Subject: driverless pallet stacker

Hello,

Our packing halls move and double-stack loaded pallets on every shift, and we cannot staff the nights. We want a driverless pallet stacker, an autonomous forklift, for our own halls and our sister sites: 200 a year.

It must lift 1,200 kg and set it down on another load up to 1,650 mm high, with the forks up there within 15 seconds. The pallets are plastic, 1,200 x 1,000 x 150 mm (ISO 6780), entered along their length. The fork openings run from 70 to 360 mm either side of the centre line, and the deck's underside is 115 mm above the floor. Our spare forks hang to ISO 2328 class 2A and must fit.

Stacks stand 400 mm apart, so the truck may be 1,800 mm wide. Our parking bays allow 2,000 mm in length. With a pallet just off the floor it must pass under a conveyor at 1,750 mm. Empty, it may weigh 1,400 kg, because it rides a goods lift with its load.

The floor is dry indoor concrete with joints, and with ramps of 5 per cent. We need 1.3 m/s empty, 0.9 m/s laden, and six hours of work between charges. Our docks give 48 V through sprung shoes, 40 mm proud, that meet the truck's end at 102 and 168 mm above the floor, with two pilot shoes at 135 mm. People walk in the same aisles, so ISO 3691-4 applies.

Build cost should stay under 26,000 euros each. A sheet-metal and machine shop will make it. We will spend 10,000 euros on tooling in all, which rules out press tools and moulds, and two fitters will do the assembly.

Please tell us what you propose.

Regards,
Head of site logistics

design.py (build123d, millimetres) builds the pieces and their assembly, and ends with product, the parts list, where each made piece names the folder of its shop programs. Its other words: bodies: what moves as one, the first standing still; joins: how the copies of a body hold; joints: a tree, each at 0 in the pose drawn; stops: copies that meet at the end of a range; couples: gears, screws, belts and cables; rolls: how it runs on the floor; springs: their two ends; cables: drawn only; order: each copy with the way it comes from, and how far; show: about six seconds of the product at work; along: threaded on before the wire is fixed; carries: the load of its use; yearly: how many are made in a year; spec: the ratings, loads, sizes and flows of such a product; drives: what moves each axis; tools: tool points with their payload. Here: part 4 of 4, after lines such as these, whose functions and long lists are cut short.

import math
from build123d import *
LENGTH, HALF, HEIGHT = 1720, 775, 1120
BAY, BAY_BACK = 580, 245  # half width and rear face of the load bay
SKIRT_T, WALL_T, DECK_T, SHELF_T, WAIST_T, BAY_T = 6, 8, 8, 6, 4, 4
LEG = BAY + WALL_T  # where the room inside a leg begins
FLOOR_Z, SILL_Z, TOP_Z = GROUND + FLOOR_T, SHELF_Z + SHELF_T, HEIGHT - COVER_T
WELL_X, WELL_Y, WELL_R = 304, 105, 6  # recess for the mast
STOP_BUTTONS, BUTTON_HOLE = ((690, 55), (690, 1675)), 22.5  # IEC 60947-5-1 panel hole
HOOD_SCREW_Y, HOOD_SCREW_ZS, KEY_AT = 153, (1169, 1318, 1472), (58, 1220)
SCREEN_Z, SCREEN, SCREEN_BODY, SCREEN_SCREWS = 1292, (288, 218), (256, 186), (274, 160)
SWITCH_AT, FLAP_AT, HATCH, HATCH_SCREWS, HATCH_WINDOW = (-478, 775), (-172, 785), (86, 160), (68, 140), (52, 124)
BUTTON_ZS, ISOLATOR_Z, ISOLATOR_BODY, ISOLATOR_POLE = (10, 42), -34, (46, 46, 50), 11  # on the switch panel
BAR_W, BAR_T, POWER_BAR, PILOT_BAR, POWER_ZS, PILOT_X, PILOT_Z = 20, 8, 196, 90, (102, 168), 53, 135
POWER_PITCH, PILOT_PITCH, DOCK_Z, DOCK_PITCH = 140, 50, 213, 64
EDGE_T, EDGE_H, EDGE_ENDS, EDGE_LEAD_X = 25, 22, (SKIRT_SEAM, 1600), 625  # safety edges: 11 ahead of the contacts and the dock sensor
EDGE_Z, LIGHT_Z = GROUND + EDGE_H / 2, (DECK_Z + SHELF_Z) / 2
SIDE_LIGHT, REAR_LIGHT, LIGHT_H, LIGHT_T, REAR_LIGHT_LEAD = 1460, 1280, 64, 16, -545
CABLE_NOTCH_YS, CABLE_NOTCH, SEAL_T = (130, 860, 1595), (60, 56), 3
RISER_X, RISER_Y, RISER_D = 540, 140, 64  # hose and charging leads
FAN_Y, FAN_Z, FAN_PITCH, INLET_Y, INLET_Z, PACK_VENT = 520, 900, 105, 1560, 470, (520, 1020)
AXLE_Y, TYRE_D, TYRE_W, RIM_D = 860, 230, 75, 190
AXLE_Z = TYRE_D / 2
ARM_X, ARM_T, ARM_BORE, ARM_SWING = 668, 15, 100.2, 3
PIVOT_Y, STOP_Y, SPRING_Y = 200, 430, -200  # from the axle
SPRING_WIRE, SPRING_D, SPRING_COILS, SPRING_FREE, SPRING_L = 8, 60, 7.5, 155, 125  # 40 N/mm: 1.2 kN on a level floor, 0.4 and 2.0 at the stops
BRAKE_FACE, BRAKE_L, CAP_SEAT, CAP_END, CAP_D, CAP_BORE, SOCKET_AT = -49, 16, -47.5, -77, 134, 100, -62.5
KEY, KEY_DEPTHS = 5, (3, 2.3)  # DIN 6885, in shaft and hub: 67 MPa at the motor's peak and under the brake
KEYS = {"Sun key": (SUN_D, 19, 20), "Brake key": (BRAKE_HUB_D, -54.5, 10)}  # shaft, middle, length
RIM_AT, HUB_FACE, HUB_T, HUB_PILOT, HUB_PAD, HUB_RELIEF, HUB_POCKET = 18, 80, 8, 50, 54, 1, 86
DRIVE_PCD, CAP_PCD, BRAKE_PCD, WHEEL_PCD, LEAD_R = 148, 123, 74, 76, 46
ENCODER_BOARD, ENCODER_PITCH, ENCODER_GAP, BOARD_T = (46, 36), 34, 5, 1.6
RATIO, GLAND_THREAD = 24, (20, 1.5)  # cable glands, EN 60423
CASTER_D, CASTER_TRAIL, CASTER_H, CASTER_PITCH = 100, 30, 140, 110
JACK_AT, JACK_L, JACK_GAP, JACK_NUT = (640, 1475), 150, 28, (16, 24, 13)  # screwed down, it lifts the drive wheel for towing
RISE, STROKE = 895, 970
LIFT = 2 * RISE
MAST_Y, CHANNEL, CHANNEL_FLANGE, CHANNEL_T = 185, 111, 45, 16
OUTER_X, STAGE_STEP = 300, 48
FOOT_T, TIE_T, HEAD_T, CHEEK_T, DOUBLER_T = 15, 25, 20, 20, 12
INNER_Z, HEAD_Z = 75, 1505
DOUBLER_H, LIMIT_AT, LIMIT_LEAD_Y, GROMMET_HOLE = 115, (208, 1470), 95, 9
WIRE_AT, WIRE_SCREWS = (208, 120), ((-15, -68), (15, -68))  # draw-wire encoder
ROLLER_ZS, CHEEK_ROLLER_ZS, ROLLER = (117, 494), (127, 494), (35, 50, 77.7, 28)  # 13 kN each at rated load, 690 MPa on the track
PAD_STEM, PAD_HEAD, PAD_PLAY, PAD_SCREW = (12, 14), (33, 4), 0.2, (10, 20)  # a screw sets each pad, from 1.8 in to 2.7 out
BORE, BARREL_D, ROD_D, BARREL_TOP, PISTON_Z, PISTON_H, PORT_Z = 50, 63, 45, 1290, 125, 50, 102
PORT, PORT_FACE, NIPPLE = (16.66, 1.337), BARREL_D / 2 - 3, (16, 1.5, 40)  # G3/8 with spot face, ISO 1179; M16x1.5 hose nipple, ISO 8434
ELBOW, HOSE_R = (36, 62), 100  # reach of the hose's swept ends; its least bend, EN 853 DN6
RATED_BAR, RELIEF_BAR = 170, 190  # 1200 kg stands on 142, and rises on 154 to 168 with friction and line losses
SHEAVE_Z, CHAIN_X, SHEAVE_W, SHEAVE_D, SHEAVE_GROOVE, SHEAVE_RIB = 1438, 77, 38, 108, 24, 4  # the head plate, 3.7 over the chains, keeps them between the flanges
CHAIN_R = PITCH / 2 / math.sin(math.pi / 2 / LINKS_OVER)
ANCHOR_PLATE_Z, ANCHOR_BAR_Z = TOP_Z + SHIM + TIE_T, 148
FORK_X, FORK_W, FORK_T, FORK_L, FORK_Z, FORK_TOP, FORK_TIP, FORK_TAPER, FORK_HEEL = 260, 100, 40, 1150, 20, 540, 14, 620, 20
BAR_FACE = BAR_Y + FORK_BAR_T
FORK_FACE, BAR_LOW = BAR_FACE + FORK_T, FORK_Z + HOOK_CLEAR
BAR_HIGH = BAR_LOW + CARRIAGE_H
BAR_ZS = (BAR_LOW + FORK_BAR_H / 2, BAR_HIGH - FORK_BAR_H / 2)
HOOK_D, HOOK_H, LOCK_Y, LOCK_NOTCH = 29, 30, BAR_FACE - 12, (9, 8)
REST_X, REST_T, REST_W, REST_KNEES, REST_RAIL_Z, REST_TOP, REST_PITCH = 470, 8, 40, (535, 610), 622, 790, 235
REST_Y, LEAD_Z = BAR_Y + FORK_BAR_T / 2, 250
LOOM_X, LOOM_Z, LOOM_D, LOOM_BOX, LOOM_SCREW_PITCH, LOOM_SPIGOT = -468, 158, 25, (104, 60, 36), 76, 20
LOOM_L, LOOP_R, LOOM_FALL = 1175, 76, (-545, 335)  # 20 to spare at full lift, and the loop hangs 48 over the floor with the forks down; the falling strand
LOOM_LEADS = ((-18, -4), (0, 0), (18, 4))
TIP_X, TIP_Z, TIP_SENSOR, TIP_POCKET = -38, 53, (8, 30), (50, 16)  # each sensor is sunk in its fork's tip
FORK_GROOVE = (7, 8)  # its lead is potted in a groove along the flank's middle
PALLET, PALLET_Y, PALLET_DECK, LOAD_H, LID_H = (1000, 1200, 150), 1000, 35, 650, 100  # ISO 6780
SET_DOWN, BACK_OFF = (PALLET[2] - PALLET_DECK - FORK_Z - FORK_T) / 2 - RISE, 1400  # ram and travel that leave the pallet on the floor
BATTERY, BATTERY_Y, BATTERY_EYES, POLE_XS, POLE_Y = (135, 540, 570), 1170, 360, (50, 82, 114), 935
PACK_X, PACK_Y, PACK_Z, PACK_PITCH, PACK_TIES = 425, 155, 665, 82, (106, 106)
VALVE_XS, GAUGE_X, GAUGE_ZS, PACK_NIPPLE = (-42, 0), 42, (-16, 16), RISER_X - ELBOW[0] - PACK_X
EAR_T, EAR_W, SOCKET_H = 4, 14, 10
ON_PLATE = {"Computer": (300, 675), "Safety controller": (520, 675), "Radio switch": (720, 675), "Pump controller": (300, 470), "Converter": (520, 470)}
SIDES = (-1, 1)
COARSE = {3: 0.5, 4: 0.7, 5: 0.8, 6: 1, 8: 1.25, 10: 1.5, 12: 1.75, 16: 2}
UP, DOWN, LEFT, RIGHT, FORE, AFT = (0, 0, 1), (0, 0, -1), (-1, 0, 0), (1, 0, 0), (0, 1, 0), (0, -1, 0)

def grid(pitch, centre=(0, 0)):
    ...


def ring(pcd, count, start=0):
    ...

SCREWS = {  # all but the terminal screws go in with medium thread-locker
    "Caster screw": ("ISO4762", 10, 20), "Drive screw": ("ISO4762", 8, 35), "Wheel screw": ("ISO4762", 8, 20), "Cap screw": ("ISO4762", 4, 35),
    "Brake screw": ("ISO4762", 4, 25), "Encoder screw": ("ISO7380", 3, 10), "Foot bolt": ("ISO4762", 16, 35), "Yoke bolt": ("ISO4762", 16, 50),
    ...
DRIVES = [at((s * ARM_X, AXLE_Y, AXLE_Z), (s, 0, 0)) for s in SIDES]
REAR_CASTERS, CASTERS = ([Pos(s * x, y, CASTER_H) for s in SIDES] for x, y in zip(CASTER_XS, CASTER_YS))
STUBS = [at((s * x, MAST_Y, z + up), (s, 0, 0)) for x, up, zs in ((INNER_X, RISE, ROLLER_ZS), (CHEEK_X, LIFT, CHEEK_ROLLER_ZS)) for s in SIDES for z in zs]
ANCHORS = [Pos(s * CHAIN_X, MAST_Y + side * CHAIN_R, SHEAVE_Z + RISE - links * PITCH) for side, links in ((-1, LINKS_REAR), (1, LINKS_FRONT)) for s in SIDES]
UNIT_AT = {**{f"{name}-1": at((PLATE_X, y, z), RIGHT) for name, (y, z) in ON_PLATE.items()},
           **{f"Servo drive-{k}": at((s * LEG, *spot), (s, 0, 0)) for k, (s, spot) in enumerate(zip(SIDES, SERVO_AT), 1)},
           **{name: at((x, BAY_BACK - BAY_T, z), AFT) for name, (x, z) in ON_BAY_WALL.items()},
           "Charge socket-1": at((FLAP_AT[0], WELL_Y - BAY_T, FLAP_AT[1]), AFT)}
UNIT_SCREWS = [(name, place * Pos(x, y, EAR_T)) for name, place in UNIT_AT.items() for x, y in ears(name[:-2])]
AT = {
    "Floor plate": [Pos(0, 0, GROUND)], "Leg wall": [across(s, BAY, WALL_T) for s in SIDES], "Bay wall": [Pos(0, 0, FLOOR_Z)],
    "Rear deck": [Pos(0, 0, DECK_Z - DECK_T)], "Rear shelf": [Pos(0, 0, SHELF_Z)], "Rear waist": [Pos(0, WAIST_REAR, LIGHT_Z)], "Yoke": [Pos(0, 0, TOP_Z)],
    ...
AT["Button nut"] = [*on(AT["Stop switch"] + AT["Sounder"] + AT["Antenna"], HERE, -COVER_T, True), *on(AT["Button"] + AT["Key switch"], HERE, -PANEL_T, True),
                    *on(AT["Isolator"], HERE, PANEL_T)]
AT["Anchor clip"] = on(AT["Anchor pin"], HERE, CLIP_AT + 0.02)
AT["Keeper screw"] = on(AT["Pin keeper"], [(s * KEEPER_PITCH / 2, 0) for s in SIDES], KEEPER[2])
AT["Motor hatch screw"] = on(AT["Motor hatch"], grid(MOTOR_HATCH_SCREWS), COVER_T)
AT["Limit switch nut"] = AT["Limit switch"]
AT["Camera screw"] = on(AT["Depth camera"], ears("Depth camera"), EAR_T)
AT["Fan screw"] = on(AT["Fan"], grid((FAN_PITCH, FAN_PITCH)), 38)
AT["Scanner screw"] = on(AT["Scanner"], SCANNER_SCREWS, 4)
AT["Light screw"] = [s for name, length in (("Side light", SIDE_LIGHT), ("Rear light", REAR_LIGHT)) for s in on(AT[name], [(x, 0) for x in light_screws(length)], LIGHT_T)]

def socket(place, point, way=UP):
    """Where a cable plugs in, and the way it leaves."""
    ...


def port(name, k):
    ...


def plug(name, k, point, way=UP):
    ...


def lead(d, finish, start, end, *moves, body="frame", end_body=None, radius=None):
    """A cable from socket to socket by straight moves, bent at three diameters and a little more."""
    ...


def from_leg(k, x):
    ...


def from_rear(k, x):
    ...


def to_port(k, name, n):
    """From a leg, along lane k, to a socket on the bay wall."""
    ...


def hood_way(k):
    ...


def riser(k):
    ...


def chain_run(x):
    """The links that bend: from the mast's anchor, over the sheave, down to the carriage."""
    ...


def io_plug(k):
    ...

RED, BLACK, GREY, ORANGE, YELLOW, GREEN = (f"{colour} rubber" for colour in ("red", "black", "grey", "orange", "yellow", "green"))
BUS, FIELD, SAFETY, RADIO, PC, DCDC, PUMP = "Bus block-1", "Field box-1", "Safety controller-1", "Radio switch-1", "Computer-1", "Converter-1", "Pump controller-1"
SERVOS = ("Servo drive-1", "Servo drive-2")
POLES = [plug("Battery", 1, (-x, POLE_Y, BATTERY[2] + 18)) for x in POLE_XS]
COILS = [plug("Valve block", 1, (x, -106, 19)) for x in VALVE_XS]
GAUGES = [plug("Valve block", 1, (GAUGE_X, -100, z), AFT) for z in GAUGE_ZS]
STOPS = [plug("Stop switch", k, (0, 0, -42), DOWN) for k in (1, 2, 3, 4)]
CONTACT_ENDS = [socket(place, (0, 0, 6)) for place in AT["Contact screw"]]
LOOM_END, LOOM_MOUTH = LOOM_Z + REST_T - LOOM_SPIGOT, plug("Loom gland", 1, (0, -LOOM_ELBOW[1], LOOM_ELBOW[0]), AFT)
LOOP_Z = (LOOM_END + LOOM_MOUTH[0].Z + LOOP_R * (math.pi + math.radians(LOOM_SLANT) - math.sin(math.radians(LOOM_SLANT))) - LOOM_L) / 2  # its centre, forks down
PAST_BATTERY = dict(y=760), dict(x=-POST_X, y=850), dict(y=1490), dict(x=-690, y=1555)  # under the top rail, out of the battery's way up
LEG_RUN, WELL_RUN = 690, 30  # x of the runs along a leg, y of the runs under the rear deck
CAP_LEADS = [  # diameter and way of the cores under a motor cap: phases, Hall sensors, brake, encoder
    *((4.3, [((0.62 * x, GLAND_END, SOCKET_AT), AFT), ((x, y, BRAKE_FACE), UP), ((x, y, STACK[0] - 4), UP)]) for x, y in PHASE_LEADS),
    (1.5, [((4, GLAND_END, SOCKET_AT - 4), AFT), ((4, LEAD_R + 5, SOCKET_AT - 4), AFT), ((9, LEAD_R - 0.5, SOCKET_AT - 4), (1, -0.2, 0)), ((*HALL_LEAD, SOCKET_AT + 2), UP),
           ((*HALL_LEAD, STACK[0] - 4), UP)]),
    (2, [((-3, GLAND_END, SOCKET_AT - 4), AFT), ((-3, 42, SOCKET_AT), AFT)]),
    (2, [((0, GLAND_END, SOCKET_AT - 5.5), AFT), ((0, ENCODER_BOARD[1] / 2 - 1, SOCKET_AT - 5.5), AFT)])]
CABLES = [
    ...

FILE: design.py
    lead(5, YELLOW, port(SAFETY, 4), (Vector(EDGE_LEAD_X, LENGTH, EDGE_Z), Vector(AFT)), dict(z=720), dict(y=CABLE_NOTCH_YS[2]), dict(x=EDGE_LEAD_X), dict(z=EDGE_Z)),
    lead(7, GREY, port(SAFETY, 8), port(SERVOS[1], 2), dict(z=740), dict(y=port(SERVOS[1], 2)[0].Y)),
    lead(7, GREY, port(SAFETY, 7), port(SERVOS[0], 2), *from_leg(9, -LEG_RUN + 10), dict(y=port(SERVOS[0], 2)[0].Y)),
    lead(7, GREY, port(SERVOS[1], 3), port(PUMP, 2), dict(x=LEG_RUN + 40), dict(z=385), dict(y=port(PUMP, 2)[0].Y)),
    lead(9, YELLOW, port(SAFETY, 6), *to_port(13, FIELD, 10)),
    lead(9, GREY, io_plug(2), port(FIELD, 11), dict(x=LEG_RUN + 20), *to_port(14, FIELD, 11)[1:]),
    lead(5, GREY, io_plug(3), COILS[0], dict(x=LEG_RUN + 28), *from_leg(26, COILS[0][0].X), dict(y=COILS[0][0].Y, z=800)),
    lead(4, GREY, io_plug(3), GAUGES[0], dict(x=LEG_RUN + 36), *from_leg(18, GAUGES[0][0].X + 18)),
    lead(5, GREY, io_plug(4), plug("Side light", 2, (0, 0, 0), DOWN), dict(x=LEG_RUN - 20), dict(y=AXLE_Y + 16), dict(x=636, z=380), dict(z=LIGHT_Z)),
    lead(4, GREY, io_plug(5), plug("Fan", 2, (60, 0, 20), RIGHT), dict(x=LEG_RUN - 10), dict(z=FAN_Z), dict(x=LEG + 20, y=FAN_Y + 120)),
    lead(5, YELLOW, port(FIELD, 12), STOPS[0], *from_rear(19, -STOP_BUTTONS[0][0])),
    lead(5, YELLOW, port(FIELD, 13), STOPS[1], *from_rear(20, -STOP_BUTTONS[1][0]), *PAST_BATTERY, dict(y=STOP_BUTTONS[1][1])),
    lead(5, YELLOW, port(FIELD, 14), (Vector(-EDGE_LEAD_X, LENGTH, EDGE_Z), Vector(AFT)), *from_rear(17, -LEG_RUN), *PAST_BATTERY, dict(y=CABLE_NOTCH_YS[2]),
         dict(x=-EDGE_LEAD_X), dict(z=EDGE_Z)),
    lead(5, GREY, port(FIELD, 15), port("Contactor-1", 2), dict(y=125), dict(z=port("Contactor-1", 2)[0].Z)),
    lead(5, GREY, port(FIELD, 19), port("Contactor-2", 2), dict(y=125), dict(z=port("Contactor-2", 2)[0].Z)),
    lead(4, GREY, port(FIELD, 21), port("Contactor-2", 3), dict(y=135), dict(z=port("Contactor-2", 3)[0].Z)),
    lead(5, GREY, port(FIELD, 0), plug("Side light", 1, (0, 0, 0), DOWN), *from_rear(7, -654), dict(y=AXLE_Y + 16), dict(x=-636, z=380), dict(z=LIGHT_Z)),
    lead(5, GREY, port(FIELD, 1), plug("Rear light", 1, (REAR_LIGHT_LEAD, 0, 0), DOWN), dict(**riser(2), z=480), dict(z=LIGHT_Z)),
    lead(4, GREY, port(FIELD, 2), plug("Fan", 1, (60, 0, 20), RIGHT), *from_rear(16, -LEG - 20), dict(y=FAN_Y - 220), dict(y=FAN_Y - 120, z=FAN_Z)),
    lead(6, GREY, port(FIELD, 3), POLES[2], *from_rear(11, POLES[2][0].X), dict(y=700), dict(y=820, z=POLES[2][0].Z + 30), dict(y=POLE_Y)),
    lead(4, GREY, port(FIELD, 4), plug("Button", 1, (0, 0, -40), DOWN), dict(y=100), dict(z=SWITCH_AT[1] + BUTTON_ZS[0])),
    lead(5, GREY, port(FIELD, 7), plug("Dock sensor", 1, (0, 0, 0), DOWN), dict(**riser(1), z=460), dict(z=DOCK_Z), dict(x=-340, y=WELL_RUN + 18), dict(x=0)),
    lead(5, GREY, port(FIELD, 8), CONTACT_ENDS[4], dict(**riser(4), z=440), dict(z=PILOT_Z), dict(x=-340, y=WELL_RUN + 18), dict(x=CONTACT_ENDS[4][0].X)),
    lead(5, GREY, port(FIELD, 9), CONTACT_ENDS[6], dict(**riser(5), z=420), dict(z=PILOT_Z), dict(x=-340, y=WELL_RUN + 30), dict(x=CONTACT_ENDS[6][0].X)),
    lead(5, GREY, port(DCDC, 5), plug("Key switch", 1, (0, 0, -40), DOWN), dict(x=LEG_RUN + 36), *from_leg(25, hood_way(2)[0]), dict(y=hood_way(2)[1], z=1092), dict(z=KEY_AT[1])),
    lead(5, GREY, port(FIELD, 17), plug("Wire encoder", 1, (0, -30, 72)), *from_rear(23, hood_way(1)[0]), dict(y=hood_way(1)[1], z=1092), dict(z=1270), dict(x=WIRE_AT[0], y=WIRE_AT[1] - 30)),
    lead(4, BLACK, port(FIELD, 18), plug("Limit switch", 1, (0, 0, 18)), *from_rear(18, hood_way(3)[0]), dict(y=hood_way(3)[1], z=1092), dict(z=1400),
         dict(y=LIMIT_LEAD_Y, z=LIMIT_AT[1]), dict(x=-OUTER_X - DOUBLER_T - 35)),
    lead(4, BLACK, port(SAFETY, 3), plug("Limit switch", 2, (0, 0, 18)), *from_leg(21, hood_way(4)[0]), dict(y=hood_way(4)[1], z=1092), dict(z=1410),
         dict(y=LIMIT_LEAD_Y, z=LIMIT_AT[1]), dict(x=OUTER_X + DOUBLER_T + 35)),
    # on the carriage
    *(lead(4, BLACK, plug("Loom box", 1, (*LOOM_LEADS[1 + s], LOOM_BOX[2] + 14)), plug("Tip sensor", k, (0, 0, -TIP_SENSOR[1]), DOWN), dict(z=LIFT + LEAD_Z),
           dict(x=s * FORK_X - (FORK_W - FORK_GROOVE[1]) / 2), dict(y=BAR_FACE + FORK_T / 2), dict(z=LIFT + FORK_Z + FORK_T / 2), dict(y=FORK_FACE + FORK_L - FORK_TAPER),
           dict(y=FORK_FACE + FORK_L - 76, z=LIFT + TIP_Z - 2), body="carriage") for k, s in enumerate(SIDES, 1)),
    lead(5, BLACK, plug("Loom box", 1, (*LOOM_LEADS[1], LOOM_BOX[2] + 14)), plug("Depth camera", 1, (65 + SOCKET_H, 0, 17), RIGHT), dict(z=LIFT + LEAD_Z - 3), dict(x=-140), dict(y=BAR_FACE + 17), dict(z=LIFT + BAR_ZS[0]), body="carriage"),
    *(chain_run(s * CHAIN_X + row * 5.5) for s in SIDES for row in SIDES),
    # the carriage's loom, the ram's hose and the encoder's wire
    {"d": LOOM_D, "finish": BLACK, "through": [  # it hangs free between its ends; its loop rises half as fast as the forks, and so is drawn on the inner mast
        ["carriage", [LOOM_X, REST_Y, LIFT + LOOM_END], DOWN], ["inner mast", [*LOOM_FALL, round(RISE + LOOP_Z)], DOWN],
        ["inner mast", [LOOM_X, REST_Y - 4, round(RISE + LOOP_Z - LOOP_R)], [0.95, -0.31, 0]], ["frame", [round(v, 1) for v in LOOM_MOUTH[0]], [round(-v, 3) for v in LOOM_MOUTH[1]]]]},
    lead(14, BLACK, *(plug("Hose elbow", k, (ELBOW[1], 0, ELBOW[0]), RIGHT) for k in (1, 2)), dict(x=WELL_X), dict(x=WELL_X + HOSE_R, y=RISER_Y), dict(x=RISER_X), radius=HOSE_R),
    {"d": 1, "finish": "stainless steel", "through": [["frame", [*WIRE_AT, ANCHOR_PLATE_Z + 84], UP], ["inner mast", [*WIRE_AT, HEAD_Z + RISE - 10], UP]]},
    # under each motor cap
    *({"d": d, "finish": GREY, "through": [[f"{side} arm", list(p), list(way)] for p, way in (socket(drive, *end) for end in ends)]} for side, drive in zip(("left", "right"), DRIVES)
      for d, ends in CAP_LEADS)]


# ================================================================ product
def every(*kinds):
    return [f"{kind}-{k + 1}" for kind in kinds for k in range(len(AT[kind]))]


def share(k, of, *kinds):
    """The k-th of so many equal shares of each kind's copies."""
    return [name for kind in kinds for n in [len(AT[kind]) // of] for name in every(kind)[k * n:(k + 1) * n]]


def put(names, way=None, travel=60):
    return {"put": [names] if isinstance(names, str) else names, **({"from": list(way), "travel": travel} if way else {})}


def steer(names, *path):
    """A step with several straight moves, from the place outward."""
    return {"put": [names] if isinstance(names, str) else names, "path": [list(move) for move in path]}


def fit(*names, travel=60, back=False):
    """Steps for copies that go in along their own z axis; those that come the same way share a step."""
    steps = {}
    for name in names:
        kind, _, k = name.rpartition("-")
        way = socket(AT[kind][int(k) - 1], (0, 0, 0), DOWN if back else UP)[1]
        steps.setdefault(tuple(round(v, 3) for v in way), []).append(name)
    return [put(group, way, travel) for way, group in steps.items()]


def group(name, *steps):
    return {"group": name, "steps": list(steps)}


def made(material, finish, *kinds):
    return {kind: {"folder": kind.lower().replace(" ", "_"), "material": material, "finish": finish} for kind in kinds}


def bought(name, finish, material, grams, *threads, **more):
    return {"bought": name, "finish": finish, "material": material, "grams": grams, **({"threads": list(threads)} if threads else {}), **more}


def thread(d, start, end, male=False, pitch=None):
    return {"male": male, "d": d, "pitch": pitch or COARSE[d], "from": list(start), "to": list(end)}


def gland_thread(length):
    return thread(GLAND_THREAD[0], (0, 0, 0), (0, 0, -length), True, GLAND_THREAD[1])


def tapped(spots, d, z0, z1):
    return [thread(d, (x, y, z0), (x, y, z1)) for x, y in spots]


S355, S235, DC01, AL, CRMO, BRONZE = "structural steel S355", "mild steel S235", "steel DC01", "aluminium 6061-T6", "alloy steel 42CrMo4", "phosphor bronze"
BODY_PAINT, MAST_PAINT, ZINC = "#27292c paint", "#1c1d1f paint", "zinc steel"
MOTOR, BRAKE = "frameless servo motor 115x25, 48 V 1500 W, 4.8 N m rated, 14 N m peak, 3000 rpm, with Hall sensors and flying leads", "spring-applied brake 24 V 14 W, 5 N m, with keyed hub"
REDUCER, CASTER = "planetary wheel reducer 24:1, 320 N m peak, with keyed input, output bearings and lip seal", "twin-wheel swivel castor 100x32, 700 kg"
SPRUNG_CASTER = "twin-wheel swivel castor 100x40 for driverless trucks, 1000 kg, on disc springs of 800 N/mm"
POWER_PACK = f"hydraulic power pack 48 V 3500 W, 9.5 l/min, 210 bar, relief set to {RELIEF_BAR}, with lowering and holding valves, pressure sensor and switch"
CYLINDER = f"single-acting lift cylinder {BORE}/{ROD_D}x{STROKE}, 250 bar, honed, with guide rings, seals and breather filter"
STOP, TOUCH = "emergency stop button 22 mm, two channels", "touch panel 10 inch 24 V 12 W"
SHEAVE_BEARING = "sealed ball bearing 6305, 25x62x17, 11.6 kN static"
PIECES = {
    **made(S355, BODY_PAINT, "Floor plate", "Leg wall", "Rear deck", "Rear shelf", "Rear waist", "Yoke", "Leg deck", "Leg shelf", "Caster pad", "Pin lug", "Leg rib"),
    **made(S235, BODY_PAINT, "Bay wall", "Leg waist", "Rear skirt", "Left skirt", "Right skirt", "Skirt stay", "Post", "Top rail", "Top tie"),
    **made(DC01, BODY_PAINT, "Rear panel", "Left nose", "Right nose", "Side panel", "Top cover", "Hood", "Flap", "Motor hatch"), **made(DC01, "black paint", "Switch panel"),
    **made(S355, MAST_PAINT, "Swing arm", "Arm boss", "Rocker pad", "Spring seat", "Mast foot", "Left upright", "Right upright", "Mast tie", "Doubler", "Anchor plate", "Inner upright", "Inner tie",
           "Head plate", "Roller stub", "Cheek", "Anchor bar", "Fork bar"),
    **made(S235, MAST_PAINT, "Backrest stile", "Backrest rail", "Backrest bar", "Loom bracket"),
    **made(AL, "aluminium", "Motor housing", "End shield", "Motor cap"), **made(BRONZE, "bronze", "Thrust pad"),
    **made(CRMO, "chrome", "Pivot pin"), **made(S355, ZINC, "Pin keeper"), **made("spring steel", MAST_PAINT, "Rocker spring"),
    **made(CRMO, ZINC, "Chain anchor"), **made(CRMO, "blackened steel", "Rotor shaft", "Sheave axle", "Sheave"),
    **made("cast iron", MAST_PAINT, "Wheel hub"), **made("steel C45", ZINC, "Sheave spacer", "Axle cap"), **made("steel C45", "blackened steel", "Crosshead"),
    **made("phenolic laminate", "black plastic", "Contact plate"), **made("brass C360", "brass", "Power contact", "Terminal post", "Pilot contact", "Magnet holder"),
    **made("galvanised steel DX51D", ZINC, "Electrical plate"), **made("rubber EPDM", "black rubber", "Motor lead seal", "Edge lead seal"),
    **made("FR4", "green plastic", "IO board", "Encoder board"),
    **{name: {"bought": f"{standard} M{d}x{length}", **({"finish": "blackened steel"} if standard == "ISO7380" else {})} for name, (standard, d, length) in SCREWS.items()},
    **{name: {"bought": size} for name, size in {
        "Rotor bearing inner": "BEARING 6804", "Rotor bearing outer": "BEARING 6804", "Foot dowel": "ISO2338 12x28",
        "Encoder magnet": "MAGNET 6x2.5", "Anchor clip": "DIN6799 5", "Anchor nut": "ISO4032 M16",
        "Upper lock nut": "ISO4035 M16", "Lower lock nut": "ISO4035 M16", "Limit switch nut": "ISO4035 M12x1", "Clinch nut": "CLINCH M4",
        "Contact washer": "ISO7089 M6", "Contact plate washer": "ISO7089 M6"}.items()},
    "Stator": bought(MOTOR, "copper", "electrical steel M270-35A", 1250), "Magnet rotor": bought(MOTOR, "blackened steel", "steel", 270),
    "Brake body": bought(BRAKE, "blackened steel", "steel", 560, *tapped([(s * ENCODER_PITCH / 2, 0) for s in SIDES], 3, BRAKE_FACE - BRAKE_L, BRAKE_FACE - BRAKE_L + 6)),
    "Brake disc": bought(BRAKE, "steel", "steel", 70),
    "Brake circlip": bought("circlip DIN 471 15x1", "blackened steel", "spring steel", 0.7, flexible=True),
    "Reducer ring": bought(REDUCER, "blackened steel", "steel", 3100, *tapped(ring(DRIVE_PCD, 6), 8, ARM_T, ARM_T + 11)),
    "Reducer carrier": bought(REDUCER, "steel", "steel", 3400, *tapped(ring(WHEEL_PCD, 6), 8, HUB_FACE, HUB_FACE - 15)), "Reducer sun": bought(REDUCER, "steel", "steel", 230),
    **{name: bought(f"parallel key DIN 6885 A {KEY}x{KEY}x{length}", "steel", "steel C45", round(0.18 * length, 1)) for name, (_, _, length) in KEYS.items()},
    "Arm bush": bought("PTFE-lined flanged plain bush ISO 3547 25x28x21.5, maintenance-free", "steel", "steel", 23),
    "Pivot shim": bought("pack of stainless shim washers DIN 988 25x36x3", "steel", "stainless steel", 12),
    "Tyre": bought("bonded polyurethane tread 230x75x190, 1000 kg", "orange plastic", "polyurethane", 1500),
    "Motor gland": bought("cable gland M20x1.5 for 10 to 14", "nickel", "brass", 45, gland_thread(6)),
    "Wave spring": bought("bearing preload wave spring 26x31.5, free height 2.5, 60 N at 0.8", "steel", "spring steel", 1),
    "Jack screw": bought(f"hexagon screw M16x{JACK_L} with nylon locking patch, DIN 267-28", ZINC, "steel", 240, thread(16, (0, 0, 0), (0, 0, -JACK_L), True)),
    "Pad screw": bought("set screw M10x20 with nylon locking patch, DIN 267-28", "blackened steel", "steel", 9, thread(PAD_SCREW[0], (0, 0, 0), (0, 0, -PAD_SCREW[1]), True)),
    "Jack nut": bought("weld nut DIN 929 M16", BODY_PAINT, "steel", 29, thread(16, (0, 0, 0), (0, 0, JACK_NUT[2]))),
    "Encoder spacer": bought("spacer 3.2x6x5", "white plastic", "PA6", 0.2), "Board spacer": bought("spacer 3.2x6x6", "white plastic", "PA6", 0.2),
    "Plate spacer": bought("spacer 8.4x18x13", ZINC, "steel", 20), "Mast shim": bought("pack of shim washers 17x40x2", ZINC, "steel", 16),
    "Caster plate": bought(CASTER, ZINC, "steel", 1900), "Caster fork": bought(CASTER, ZINC, "steel", 1900), "Caster wheel": bought(CASTER, "#4a4038 plastic", "polyurethane", 750),
    "Rear caster plate": bought(SPRUNG_CASTER, ZINC, "steel", 3600), "Rear caster fork": bought(SPRUNG_CASTER, ZINC, "steel", 2000),
    "Rear caster wheel": bought(SPRUNG_CASTER, "#4a4038 plastic", "polyurethane", 940),
    "Yoke washer": bought("heavy washer DIN 7349 M16", ZINC, "steel", 48),
    "Sheave bearing inner": bought(SHEAVE_BEARING, "steel", "steel", 70), "Sheave bearing outer": bought(SHEAVE_BEARING, "steel", "steel", 160),
    "Roller inner": bought("mast roller bearing 35x77.7x28, sealed, 48 kN", "steel", "steel", 220), "Roller outer": bought("mast roller bearing 35x77.7x28, sealed, 48 kN", "steel", "steel", 580),
    "Chain end": bought("leaf chain BL544, 66 kN", "steel", "steel", 280), "Anchor pin": bought("hardened anchor pin for BL544, 6x31", "blackened steel", "steel", 8),
    "Barrel": bought(CYLINDER, MAST_PAINT, "steel", 12600, thread(PORT[0], (0, -PORT_FACE, PORT_Z), (0, 13 - PORT_FACE, PORT_Z), False, PORT[1])),
    "Piston rod": bought(CYLINDER, "chrome", "steel", 15700),
    "Conical seat": bought("hardened conical seat DIN 6319 D 23.2", "blackened steel", "steel", 31), "Spherical washer": bought("hardened spherical washer DIN 6319 C 21", "blackened steel", "steel", 23),
    "Ram screw": bought("shoulder screw ISO 7379 10x25, M8", "blackened steel", "steel", 30, thread(8, (0, 0, 0), (0, 0, -13), True)),
    "Hose elbow": bought("swept 90 degree hose end DN6 with swivel nut M16x1.5, 400 bar", ZINC, "steel", 110, thread(NIPPLE[0], (0, 0, 0), (0, 0, -12), False, NIPPLE[1])),
    "Fork": bought("forged and proof-loaded sensor fork 100x40x1150, ISO 2328 class 2A, 1000 kg at 600", MAST_PAINT, CRMO, 47000,
                   thread(12, (0, LOCK_Y, BAR_HIGH + HOOK_H), (0, LOCK_Y, BAR_HIGH)),
                   thread(TIP_SENSOR[0], (TIP_X, FORK_FACE + FORK_L, TIP_Z), (TIP_X, FORK_FACE + FORK_L - TIP_SENSOR[1] - 1, TIP_Z), False, 1)),
    "Burst valve": bought("hose-burst valve G3/8 with hose nipple, 350 bar", ZINC, "steel", 70, thread(PORT[0], (0, 0, 0), (0, 0, -10), True, PORT[1]),
                          thread(NIPPLE[0], (0, 0, NIPPLE[2] - 14), (0, 0, NIPPLE[2]), True, NIPPLE[1])),
    "Lock pin": bought("sprung index plunger M12, pin 8", ZINC, "steel", 70, thread(12, (0, 0, 0), (0, 0, 4 - HOOK_H), True)),
    "Limit switch": bought("inductive switch M12, range 6 mm, 24 V", "nickel", "brass", 25, thread(12, (0, 0, 12), (0, 0, 0.3 - DOUBLER_T - CHANNEL_T), True, 1)),
    "Wire encoder": bought("draw-wire encoder 1250 mm, absolute, two channels, CAN, 24 V", "aluminium", "aluminium", 420),
    "Wire eye": bought("wire end stud M5", "steel", "stainless steel", 6, thread(5, (0, 0, 0), (0, 0, -8), True)),
    "Loom box": bought("junction box IP65 with conduit fitting", "black plastic", "PA6", 320, *tapped([(s * LOOM_SCREW_PITCH / 2, 0) for s in SIDES], 6, 0, 11)),
    "Loom gland": bought("swivel conduit elbow M20x1.5", "black plastic", "PA6", 35, gland_thread(10)), "Wall plug": bought("snap-in blanking plug 22", "black plastic", "LDPE", 2),
    "Depth camera": bought("depth camera 24 V 6 W", "black plastic", "aluminium", 320), "Tip sensor": bought("photoelectric sensor M8, 24 V", "nickel", "brass", 12, thread(TIP_SENSOR[0], (0, 0, 0), (0, 0, -TIP_SENSOR[1]), True, 1)),
    "Pallet": bought("plastic pallet 1200x1000x150", "#1f8f63 plastic", "HDPE", 14000, prop=True), "Load": bought("wrapped pallet box with lid, empty", "#8d8b8a plastic", "PP", 16000, prop=True),
    "Computer": bought("fanless vehicle computer 24 V 40 W", "dark grey paint", "aluminium", 1500), "Safety controller": bought("safety controller 24 V 8 W, PL e, with relay outputs, monitored reset and speed monitor", "yellow plastic", "PC", 650),
    "Radio switch": bought("WLAN client with Ethernet switch 24 V 10 W", "blue paint", "aluminium", 450), "Pump controller": bought("pump motor controller 48 V 150 A, two-channel torque-off, 24 V logic supply", "aluminium", "aluminium", 1700),
    "Converter": bought("isolated DC converter 48 V to 24 V 400 W, with remote on", "aluminium", "aluminium", 900), "Servo drive": bought("servo drive 48 V, 50 A rated, 120 A peak, torque-off, brake output, 24 V logic supply", "black paint", "aluminium", 1400),
    "Fuse": bought("fuse 200 A 80 V in covered holder", "black plastic", "PA6", 250), "Contactor": bought("DC contactor 200 A 80 V, coil 24 V, with precharge and mirror contact", "black plastic", "PA6", 600),
    "Bus block": bought("covered bus block, three bars, 250 A, with branch fuses 3 x 63 A, 2 x 100 A, 16 A", "grey plastic", "PA6", 950), "Field box": bought("passive sensor distributor, 22 sockets, 24 V", "dark grey plastic", "PA6", 520),
    "Isolator": bought("battery isolator switch with key, 250 A 48 V", "black plastic", "PA6", 320, thread(22, (0, 0, 0), (0, 0, 8), True, 1)),
    "Charge socket": bought("keyed charging socket 48 V 80 A, two poles and a pilot loop that the plug opens", "grey plastic", "PC", 180),
    "Cable lug": bought("tube cable lug 35 mm2, M8", "steel", "copper", 20), "Terminal washer": bought("conical spring washer DIN 6796 M8", ZINC, "spring steel", 3),

    "Sounder": bought("panel sounder 22 mm, 24 V 1 W, 95 dB, IP65", "black plastic", "PC", 25, thread(22, (0, 0, 0), (0, 0, -14), True, 1)),
    "Antenna": bought("WLAN dome antenna 2.4 and 5 GHz, IP67", "black plastic", "ASA", 90, thread(22, (0, 0, 0), (0, 0, -14), True, 1)),
    "Battery": bought("LiFePO4 battery 48 V 150 Ah with protection, thermistors and CAN", "#3b5f8a paint", "steel", 72000),
    "Valve block": bought(POWER_PACK, "aluminium", "aluminium", 5100, *(thread(10, (s * PACK_PITCH / 2, BAY_BACK - BAY_T - PACK_Y, 0), (s * PACK_PITCH / 2, BAY_BACK - BAY_T - PACK_Y - 20, 0)) for s in SIDES),
                          thread(NIPPLE[0], (PACK_NIPPLE - 14, RISER_Y - PACK_Y, 0), (PACK_NIPPLE, RISER_Y - PACK_Y, 0), True, NIPPLE[1])),
    "Pump motor": bought(POWER_PACK, "black paint", "steel", 13000), "Oil tank": bought(POWER_PACK, "black paint", "steel", 5500, *tapped(grid(PACK_TIES), 6, -35, -47)),
    "Blanking plug": bought("snap-in blanking plug 62", "black plastic", "LDPE", 9), "Grommet": bought("grommet 4x9x2", "black rubber", "rubber EPDM", 0.4),
    "Stile grommet": bought("grommet 15x22x8", "black rubber", "rubber EPDM", 3), "Hose bush": bought("long grommet 56x64x88", "black rubber", "rubber EPDM", 85),
    "Fan": bought("fan 120x38, 24 V 5 W", "black plastic", "PBT", 260), "Scanner": bought("safety laser scanner 270 degrees, 24 V 5 W", "black plastic", "PC", 420),
    "Side light": bought("LED light bar green and red 1460 mm, 24 V 20 W", "#19e68c plastic", "PC", 1100), "Rear light": bought("LED light bar green and red 1280 mm, 24 V 18 W", "#19e68c plastic", "PC", 960),
    "Rear safety edge": bought("self-adhesive safety edge 25x22, 1830 mm, 24 V", "black rubber", "rubber EPDM", 800), "Nose safety edge": bought("self-adhesive safety edge 25x22, 300 mm, 24 V", "black rubber", "rubber EPDM", 130),
    "Dock sensor": bought("infrared docking sensor 24 V", "#8fa3b0 plastic", "PC", 35, *tapped([(s * DOCK_PITCH / 2, 0) for s in SIDES], 6, 0, BAR_T - 1)),
    "Stop switch": bought(STOP, "nickel", "brass", 55, thread(22, (0, 0, 0), (0, 0, -14), True, 1)), "Stop mushroom": bought(STOP, "red plastic", "PA6", 12),
    "Button": bought("push button 22 mm, 24 V", "nickel", "brass", 45, thread(22, (0, 0, 0), (0, 0, -14), True, 1)),
    "Key switch": bought("key switch 22 mm, 24 V", "nickel", "brass", 60, thread(22, (0, 0, 0), (0, 0, -14), True, 1)),
    "Button nut": bought("panel nut M22x1", "nickel", "brass", 8, thread(22, (0, 0, 0), (0, 0, 5), False, 1)),
    "Touch panel": bought(TOUCH, "black plastic", "PC", 1200, *tapped(grid(SCREEN_SCREWS), 4, 0, 8)), "Touch glass": bought(TOUCH, "white plastic", "glass", 130)}

BODIES, JOINTS, COUPLES, STOP_PAIRS, SPRINGS, JOINS, ORDER = {"frame": ["Floor plate-1"]}, [], [], [], [], [], []


def joint(name, kind, carrier, names, point, axis, **more):
    BODIES[name] = names
    JOINTS.append({"name": name, "type": kind, "on": carrier, "moves": name, "at": list(point), "axis": list(axis), **more})


def join(how, first, *others):
    JOINS.extend([first, other, how] for other in others)


def pairs(how, first, second):
    JOINS.extend([a, b, how] for a, b in zip(every(first), every(second)))


# ---------------------------------------------------------------- chassis: MAG fillet welds
join("weld", "Floor plate-1", *every("Leg wall", "Bay wall", "Rear skirt"))
join("weld", "Bay wall-1", *every("Leg wall", "Rear deck", "Rear shelf", "Yoke"))
join("weld", "Rear deck-1", "Rear waist-1", "Rear skirt-1")
ORDER += [put("Floor plate-1"), put("Leg wall-1", LEFT), put("Leg wall-2", RIGHT), put("Bay wall-1", UP, 1100), put("Rear deck-1", AFT, 260), put("Rear waist-1", AFT, 120),
          put("Rear shelf-1", AFT, 260), put("Yoke-1", UP), put("Rear skirt-1", AFT, 150)]
for k, s in enumerate(SIDES):
    wall, deck, waist, shelf, rail, jack, pad = (f"{kind}-{k + 1}" for kind in ("Leg wall", "Leg deck", "Leg waist", "Leg shelf", "Top rail", "Jack nut", "Caster pad"))
    ribs, lugs, posts, ties, (_, seat) = (share(k, 2, kind) for kind in ("Leg rib", "Pin lug", "Post", "Top tie", "Spring seat"))
    join("weld", wall, "Yoke-1", "Rear deck-1", "Rear shelf-1", deck, waist, shelf, pad, *ribs, *ties)
    join("weld", deck, "Rear skirt-1", waist, jack, seat, *ribs, *lugs)
    JOINS += [[rib, other, "weld"] for rib, other in zip(ribs, [pad, *lugs])]
    join("weld", shelf, waist, *posts)
    join("weld", rail, *posts)
    ORDER += [group(f"deck {k + 1}", put(deck), put([*ribs, seat], DOWN), put(lugs, DOWN), put(jack, UP)), put(f"@deck {k + 1}", UP, 260), put(pad, DOWN, 220),
              put(waist, (s, 0, 0), 220), put(shelf, (s, 0, 0), 220), put(ties, UP), put(posts, (s, 0, 0)), put(rail, UP)]
pairs("weld", "Post", "Top tie")

# ---------------------------------------------------------------- drives and casters
for k, (s, side) in enumerate(zip(SIDES, ("left", "right"))):
    def one(*kinds):
        return share(k, 2, *kinds)

    out, inward, axle, n = (s, 0, 0), (-s, 0, 0), (s * ARM_X, AXLE_Y, AXLE_Z), k + 1
    pad, inners, outers = f"Rocker pad-{n}", one("Rotor bearing inner"), one("Rotor bearing outer")
    seat, skirt, spring = one("Spring seat")[0], f"{side.title()} skirt-1", AT["Rocker spring"][k].position
    joint(f"{side} arm", "hinge", "frame", [pad, seat, *share(k, 4, "Caster screw"), *one("Swing arm", "Arm boss", "Caster plate", "Wave spring", "Arm bush", "Motor housing", "End shield", "Motor cap", "Stator", "Brake body", "Reducer ring",
          "Rotor bearing outer", "Encoder board", "Encoder spacer", "Encoder screw", "Brake screw", "Cap screw", "Drive screw", "Motor gland")],
          (s * ARM_X, AXLE_Y + PIVOT_Y, AXLE_Z), RIGHT, range=[-ARM_SWING, ARM_SWING], holds_by="load")  # the floor sets it, through its two wheels
    joint(f"{side} wheel", "hinge", f"{side} arm", one("Reducer carrier", "Wheel hub", "Tyre", "Wheel screw"), axle, LEFT)
    joint(f"{side} rotor", "hinge", f"{side} arm", one("Rotor shaft", *KEYS, "Magnet rotor", "Rotor bearing inner", "Brake disc", "Brake circlip", "Magnet holder", "Encoder magnet", "Reducer sun"), axle, LEFT)
    COUPLES.append({"follows": f"{side} rotor", "drive": f"{side} wheel", "ratio": RATIO, "between": one("Reducer sun", "Reducer carrier"), "unit": True})
    STOP_PAIRS += [{"joint": f"{side} arm", "at": end * ARM_SWING, "between": [f"Swing arm-{n}", f"Pivot pin-{2 * n}"]} for end in SIDES]
    join("glue", f"Leg deck-{n}", *one("Motor lead seal", "Edge lead seal"))
    SPRINGS.append({"copy": f"Rocker spring-{n}", "from": ["frame", list(spring + (0, 0, SPRING_L))], "to": [f"{side} arm", list(spring)]})
    join("weld", f"Swing arm-{n}", f"Arm boss-{n}", pad, seat)
    join("weld", skirt, *one("Skirt stay"))
    join("press", f"Arm boss-{n}", *one("Arm bush"))
    join("press", f"Rotor shaft-{n}", *inners)
    join("snap", f"Rotor shaft-{n}", *one("Brake circlip"))
    join("glue", f"Rotor shaft-{n}", *one("Magnet rotor", "Magnet holder"))
    join("glue", f"Rotor shaft-{n}", *one("Reducer sun"))  # keyed, and set in medium retaining compound, so that nothing hammers at a reversal
    join("glue", *one("Magnet holder", "Encoder magnet"))
    join("glue", f"Motor housing-{n}", outers[0])  # retaining compound; the rear bearing floats
    ORDER += [
        group(f"{side} shaft", put(one("Rotor shaft")), put(one("Magnet rotor"), inward), put([inners[0], outers[0]], out), put([inners[1], outers[1]], inward),
              put(one(*KEYS), UP), put(one("Magnet holder"), inward), put(one("Encoder magnet"), inward)),
        group(f"{side} motor", put(one("Motor housing")), put(one("Stator"), inward), put(f"@{side} shaft", inward, 110), put(one("Wave spring"), inward), put(one("End shield"), inward),
              put(one("Brake body", "Brake disc"), inward), put(one("Brake screw"), inward), put(one("Brake circlip"), inward), put(one("Encoder spacer"), inward), put(one("Encoder board"), inward),
              put(one("Encoder screw"), inward), put(one("Motor cap"), inward), put(one("Cap screw"), inward), put(one("Motor gland"), UP)),
        group(f"{side} tyre", put(one("Wheel hub")), put(one("Tyre"), out, 90)),
        group(f"{side} drive", put(one("Swing arm")), put(one("Arm boss"), inward, 130), put(pad, DOWN), put(seat, UP), *fit(*one("Arm bush"), back=True), put(f"@{side} motor", inward),
              put(one("Reducer ring", "Reducer carrier", "Reducer sun"), out), put(one("Drive screw"), inward), put(f"@{side} tyre", out, 90), put(one("Wheel screw"), out),
              put(one("Caster plate", "Caster fork", "Caster wheel"), DOWN, 160), *fit(*share(k, 4, "Caster screw"), travel=150), put(one("Rocker spring"), UP)),
        put(one("Motor lead seal", "Edge lead seal"), DOWN, 260), put(f"@{side} drive", DOWN, 260), put(one("Pivot shim"), DOWN, 120), put(one("Pivot pin"), inward, 210),
        put(one("Pin keeper"), UP), *fit(*one("Keeper screw", "Motor hatch")), *fit(*one("Motor hatch screw"))]
pairs("glue", "Motor housing", "Stator")
pairs("glue", "Wheel hub", "Tyre")
CASTER_WHEELS = []
for kind, places, carriers in (("Caster", CASTERS, ("left arm", "right arm")), ("Rear caster", REAR_CASTERS, ("frame", "frame"))):
    for k, (place, carrier) in enumerate(zip(places, carriers)):
        (x, y, _), swivel, axle, wheels = place.position, f"{kind.lower()} {k + 1}", f"{kind.lower()} wheels {k + 1}", share(k, 2, f"{kind} wheel")
        joint(swivel, "hinge", carrier, share(k, 2, f"{kind} fork"), (x, y, CASTER_H), UP)
        joint(axle, "hinge", swivel, wheels, (x, y - CASTER_TRAIL, CASTER_D / 2), LEFT)
        CASTER_WHEELS.append([axle, *wheels])
ORDER += [*(put(share(k, 2, "Rear caster plate", "Rear caster fork", "Rear caster wheel"), DOWN, 200) for k in (0, 1)),
          *(steer(share(1, 2, "Caster screw")[2 * k:2 * k + 2] + share(1, 2, "Caster screw")[2 * k + 4:2 * k + 6], (0, 0, -30), (12 * s, 0, 0), (0, 0, -160)) for k, s in enumerate(SIDES)),
          *fit(*every("Jack screw"), travel=190)]
for k, (s, skirt) in enumerate(zip(SIDES, every("Left skirt", "Right skirt"))):
    ORDER += [group(f"skirt {k + 1}", put(skirt), *fit(*share(k, 2, "Skirt stay"))), put(f"@skirt {k + 1}", (s, 0, 0), 220), *fit(*share(k, 2, "Skirt screw"))]

# ---------------------------------------------------------------- mast
joint("inner mast", "slide", "frame", [*every("Inner upright", "Inner tie", "Head plate", "Piston rod", "Crosshead", "Crosshead screw", "Rod screw", "Sheave axle", "Sheave spacer",
      "Sheave bearing inner", "Axle cap", "Axle screw", "Wire eye"), "Conical seat-2", "Spherical washer-2", *share(0, 2, "Roller stub", "Roller inner", "Thrust pad", "Pad screw")],
      (0, MAST_Y, BARREL_TOP), UP, range=[-RISE, STROKE - RISE])
joint("carriage", "slide", "inner mast", [*every("Cheek", "Anchor bar", "Fork bar", "Fork", "Lock pin", "Backrest stile", "Backrest rail", "Backrest bar", "Backrest screw",
      "Loom bracket", "Loom box", "Loom box screw", "Depth camera", "Camera screw", "Tip sensor", "Stile grommet"),
      *share(1, 2, "Roller stub", "Roller inner", "Thrust pad", "Pad screw", "Chain anchor", "Anchor pin", "Anchor clip", "Anchor nut", "Upper lock nut", "Lower lock nut")],
      (0, MAST_Y, LIFT + sum(CHEEK_ROLLER_ZS) / 2), UP, range=[-RISE, STROKE - RISE])
joint("pallet", "slide", "carriage", every("Pallet", "Load"), (0, PALLET_Y, LIFT + FORK_Z + FORK_T), FORE, range=[FORK_FACE + FORK_HEEL + PALLET[1] / 2 - PALLET_Y, BACK_OFF],
      loose=True)  # no axis of the truck: the pallet only lies on the forks, and stays behind when they back out
COUPLES.append({"follows": "carriage", "drive": "inner mast", "ratio": 1, "cable": True})
STOP_PAIRS += [{"joint": "inner mast", "at": end, "between": ["Piston rod-1", "Barrel-1"]} for end in (-RISE, STROKE - RISE)]
for k, side in enumerate(("left", "right")):
    joint(f"{side} sheave", "hinge", "inner mast", share(k, 2, "Sheave", "Sheave bearing outer"), (0, MAST_Y, SHEAVE_Z + RISE), LEFT)
    join("press", f"Sheave-{k + 1}", *share(k, 2, "Sheave bearing outer"))
    join("weld", f"Inner upright-{k + 1}", "Inner tie-1", "Head plate-1", *share(k, 4, "Roller stub"))
    join("weld", f"Cheek-{k + 1}", *every("Fork bar", "Anchor bar"), *share(k + 2, 4, "Roller stub"))
    join("weld", f"{side.title()} upright-1", "Mast foot-1", "Mast tie-1", f"Doubler-{k + 1}")
    join("weld", f"Backrest rail-{k + 1}", *every("Backrest stile", "Backrest bar"))
for k, place in enumerate(STUBS):
    joint(f"roller {k + 1}", "hinge", "inner mast" if k < 4 else "carriage", [f"Roller outer-{k + 1}"], place.position, RIGHT)
pairs("glue", "Roller stub", "Roller inner")  # a slip fit with retaining compound
for k, place in enumerate(ANCHORS):
    joint(f"chain end {k + 1}", "hinge", "frame" if k < 2 else "carriage", [f"Chain end-{k + 1}"], place.position, RIGHT, range=[-1, 1],
          holds_by="load")  # free on its pin; the pull of the taut chain keeps it in line, within this range
join("press", "Floor plate-1", *every("Foot dowel"))
join("weld", "Anchor bar-1", "Fork bar-1")
join("weld", "Backrest stile-1", "Loom bracket-1")
pairs("glue", "Fork", "Tip sensor")  # potted in its pocket, with its lead
join("rests", "Load-1", "Pallet-1")


def rollers(half):
    steps = fit(*share(half, 2, "Roller stub"))
    for k in range(4 * half, 4 * half + 4):
        steps += fit(f"Roller inner-{k + 1}", f"Roller outer-{k + 1}")
    return steps + fit(*share(half, 2, "Pad screw")) + fit(*share(half, 2, "Thrust pad"))


ORDER += [
    group("inner stage", put("Inner tie-1"), put(every("Inner upright"), FORE), put("Head plate-1", UP), *rollers(0), *fit("Wire eye-1")),
    group("carriage", put("Fork bar-1"), put("Anchor bar-1", AFT), put(every("Cheek"), AFT, 170), put("Fork bar-2", FORE), *rollers(1)),
    *(group(f"sheave {k + 1}", put(f"Sheave-{k + 1}"), put(share(2 * k, 4, "Sheave bearing inner", "Sheave bearing outer"), (-s, 0, 0)), put(f"Sheave spacer-{k + 3}", (s, 0, 0)),
            put(share(2 * k + 1, 4, "Sheave bearing inner", "Sheave bearing outer"), (s, 0, 0))) for k, s in enumerate(SIDES)),
    group("sheave head", put("Crosshead-1"), put("Sheave axle-1", RIGHT, 200), *fit(*share(0, 2, "Sheave spacer")), put("@sheave 1", LEFT), put("@sheave 2", RIGHT),
          *fit(*every("Axle cap")), *fit(*every("Axle screw"))),
    group("ram", put(["Barrel-1", "Piston rod-1"]), *(put(f"{kind}-{k}", way) for k, way in ((1, DOWN), (2, UP)) for kind in ("Spherical washer", "Conical seat")),
          put("@sheave head", UP), *fit("Rod screw-1", travel=70), *fit("Burst valve-1")),
    *(group(f"anchor {k + 1}", put(f"Chain anchor-{k + 1}"), put(f"Upper lock nut-{k + 1}", DOWN, 80)) for k in range(4)),
    group("mast", put("Mast foot-1"), put(every("Left upright", "Right upright"), UP), put("Mast tie-1", AFT), put("Doubler-1", LEFT), put("Doubler-2", RIGHT),
          steer("@ram", (0, 0, 20), (0, 260, 0)), *fit(*every("Ram screw")), put("@inner stage", UP, 1500), put("Anchor plate-1", AFT, 160),
          *fit(*every("Crosshead screw", "Anchor plate bolt")), steer("@carriage", (0, 0, -1500), (0, 260, 0)),
          steer([f"@anchor {k + 1}" for k in range(4)], (0, 0, 90), (0, -300, 0)), *(steer(every(kind), (0, 0, -70), (0, 300, 0)) for kind in ("Anchor nut", "Lower lock nut")),
          put(every("Chain end"), AFT, 300), put(every("Anchor pin")[::2], LEFT, 40), put(every("Anchor pin")[1::2], RIGHT, 40),
          put(every("Anchor clip")[::2], FORE, 20), put(every("Anchor clip")[1::2], AFT, 20),
          put(every("Wire encoder"), UP, 100), *fit(*every("Wire encoder screw")), *fit(*every("Limit switch")), *fit(*every("Limit switch nut"))),
    # the mast is craned in by its eye bolts, its stages pinned together and the carriage on its chains
    *fit(*every("Mast shim", "Foot dowel")), steer("@mast", (0, 0, 15), (0, 260, 0)), steer(every("Foot bolt"), (0, 0, 60), (0, 300, 0)),
    *fit(*every("Yoke washer")), *fit(*every("Yoke bolt"), travel=70), *fit("Hose elbow-1", travel=150)]
for k, s in enumerate(SIDES):
    ORDER += [group(f"fork {k + 1}", put(f"Fork-{k + 1}"), *fit(f"Tip sensor-{k + 1}")), put(f"@fork {k + 1}", (s, 0, 0), 220)]
ORDER += [
    *fit(*every("Lock pin")), *fit("Depth camera-1"), *fit(*every("Camera screw")),
    group("backrest", put("Backrest rail-1"), put(every("Backrest bar"), UP), put("Backrest rail-2", UP), put("Backrest stile-1", LEFT), put("Backrest stile-2", RIGHT), put("Loom bracket-1", LEFT)),
    put("@backrest", UP, 720), *fit(*every("Backrest screw")), *fit("Stile grommet-1"), *fit("Loom box-1"), *fit(*every("Loom box screw"))]

# ---------------------------------------------------------------- electrics and covers
PLATE_UNITS = [f"{name}-1" for name in ON_PLATE]
WALL_UNITS = [name for name in UNIT_AT if name not in PLATE_UNITS]
PLATE_UNIT_SCREWS, WALL_UNIT_SCREWS = ([f"Unit screw-{k}" for k, (name, _) in enumerate(UNIT_SCREWS, 1) if name in units] for units in (PLATE_UNITS, WALL_UNITS))
join("glue", "Rear skirt-1", "Rear safety edge-1")
join("glue", "Left skirt-1", "Nose safety edge-1")
join("glue", "Right skirt-1", "Nose safety edge-2")
join("snap", "Leg shelf-1", "Blanking plug-2")
join("snap", "Leg shelf-2", "Blanking plug-1")
for k in (0, 1):
    join("snap", f"Leg wall-{k + 1}", *share(k, 2, "Wall plug"))
pairs("solder", "Power contact", "Terminal post")  # silver brazed
join("glue", "Touch panel-1", "Touch glass-1")
join("press", "Rear panel-1", *every("Clinch nut"))
ORDER += [
    group("power pack", put("Valve block-1"), put("Pump motor-1", UP), put("Oil tank-1", DOWN), *fit(*every("Pack tie screw"), travel=300), *fit("Hose elbow-2")),
    *fit("Hose bush-1", travel=100), put("@power pack", AFT, 260), *fit(*every("Pack screw")), *fit(*WALL_UNITS, *every("Fan"), travel=260), *fit(*WALL_UNIT_SCREWS, *every("Fan screw")),
    *fit("Loom gland-1"), *fit(*every("Wall plug")),
    group("electrical plate", put("Electrical plate-1"), put(PLATE_UNITS + every("Board spacer"), RIGHT), put("IO board-1", RIGHT), put(PLATE_UNIT_SCREWS + every("Board screw"), RIGHT)),
    put(every("Plate spacer"), RIGHT), put("@electrical plate", RIGHT, 200), *fit(*every("Plate screw")), put("Battery-1", UP, HEIGHT - SILL_Z + 20), *fit(*every("Battery screw")),
    *fit(*every("Scanner"), travel=80), *(put(name, UP) for name in every("Blanking plug")), *fit(*every("Scanner screw", "Peg screw")), *fit(*every("Side light", "Rear light"), travel=110), *fit(*every("Light screw")),
    *(group(f"power bar {k}", put(f"Power contact-{k}"), put(f"Terminal post-{k}", FORE)) for k in (1, 2)),
    group("contacts", put("Contact plate-1"), put(["@power bar 1", "@power bar 2", *every("Pilot contact", "Dock sensor")], AFT), *fit(*every("Contact washer", "Cable lug")),
          *fit(*every("Terminal washer")), *fit(*every("Contact screw", "Dock screw", "Terminal screw"))),
    put("@contacts", AFT), *fit(*every("Contact plate washer")), *fit(*every("Contact plate screw")), put("Rear safety edge-1", AFT, 180), put(every("Nose safety edge"), FORE, 150),
    group("switches", put("Switch panel-1"), *fit(*every("Button")), *fit(*every("Button nut")[6:8]), put("Isolator-1", FORE), *fit("Button nut-10")),
    group("rear panel", put("Rear panel-1"), *fit(*every("Clinch nut")), put(["@switches", "Flap-1"], AFT, 80), *fit(*every("Hatch screw"))),
    put("@rear panel", AFT, 200), put(every("Left nose", "Right nose"), FORE, 160), *fit(*every("Panel screw", "Nose screw"))]
for k, s in enumerate(SIDES):
    ORDER += [steer(f"Side panel-{k + 1}", (0, 0, 8), (s * 60, 0, 0)),
              group(f"top {k + 1}", put(f"Top cover-{k + 1}"), *(put(share(2 * k + n, 4, "Stop switch", "Stop mushroom"), UP) for n in (0, 1)), put(every("Sounder", "Antenna")[k], UP),
                    *fit(*every("Button nut")[2 * k:2 * k + 2], f"Button nut-{k + 5}")),
              put(f"@top {k + 1}", UP, 80)]
ORDER += [
    *fit(*every("Cover screw")),
    group("hood", put("Hood-1"), put(every("Touch panel", "Touch glass"), AFT), *fit(*every("Screen screw")), *fit("Key switch-1", *every("Grommet")), *fit("Button nut-9")),
    put("@hood", AFT, 200), *fit(*every("Hood screw")), put("Pallet-1", FORE, BACK_OFF), put("Load-1", UP)]


def hoist(ram):
    """The ram's move, with the turn that the chains give the sheaves."""
    return {"inner mast": ram, **dict.fromkeys(("left sheave", "right sheave"), round(math.degrees(ram / CHAIN_R)))}


RAM_AREA, WHEEL_RPM = math.pi * BORE**2 / 4, 3000 / RATIO
product = {
    "name": "U-shaped driverless pallet stacker, 1200 kg", "yearly": 200,
    "pieces": PIECES, "bodies": BODIES, "joins": JOINS, "joints": JOINTS, "stops": STOP_PAIRS, "couples": COUPLES, "springs": SPRINGS,
    "drives": [*({"joint": f"{side} wheel", "by": [f"Stator-{k}", f"Magnet rotor-{k}"], "rated": 108, "peak": 300, "speed": 6 * WHEEL_RPM, "brake": True} for k, side in enumerate(("left", "right"), 1)),
               {"joint": "inner mast", "by": ["Barrel-1", "Piston rod-1"], "rated": round(RATED_BAR * RAM_AREA / 10, -2), "peak": round(RELIEF_BAR * RAM_AREA / 10, -2), "speed": 80,
                "brake": True}],  # a check valve and two closed valves hold it, and weight brings it down
    "tools": [{"on": "Fork-1", "at": [0, FORK_FACE + 600, LIFT + FORK_Z + FORK_T], "payload_kg": 1200}],
    "carries": [{"on": every("Fork"), "newtons": 11800}],
    "rolls": {"along": list(FORE), "wheels": [["left wheel", "Tyre-1"], ["right wheel", "Tyre-2"], *CASTER_WHEELS]},
    "cables": CABLES, "order": ORDER,
    "show": [{"light": True, "seconds": 0.2}, {"move": hoist(SET_DOWN), "seconds": 1.5}, {"move": {"roll": -BACK_OFF, "pallet": BACK_OFF}, "seconds": 1.3},
             {"move": {"roll": 0, "pallet": 0}, "seconds": 1.3}, {"move": hoist(STROKE - RISE), "seconds": 1.6}, {"move": hoist(0), "seconds": 0.4}],
    "spec": {"grams": 1250000,
             "size": [2 * (HALF + EDGE_T), LENGTH + 2 * EDGE_T, LIFT + REST_TOP], "volts": 48, "run_hours": 6,
             "loads": [{"in": "Barrel-1", "bar": 240}],
             "flows": [{"of": "oil", "bar": 240, "in": [0, MAST_Y - PORT_FACE - 36, PORT_Z], "out": [0, MAST_Y, PISTON_Z + RISE - 20], "bore": 6}]}}
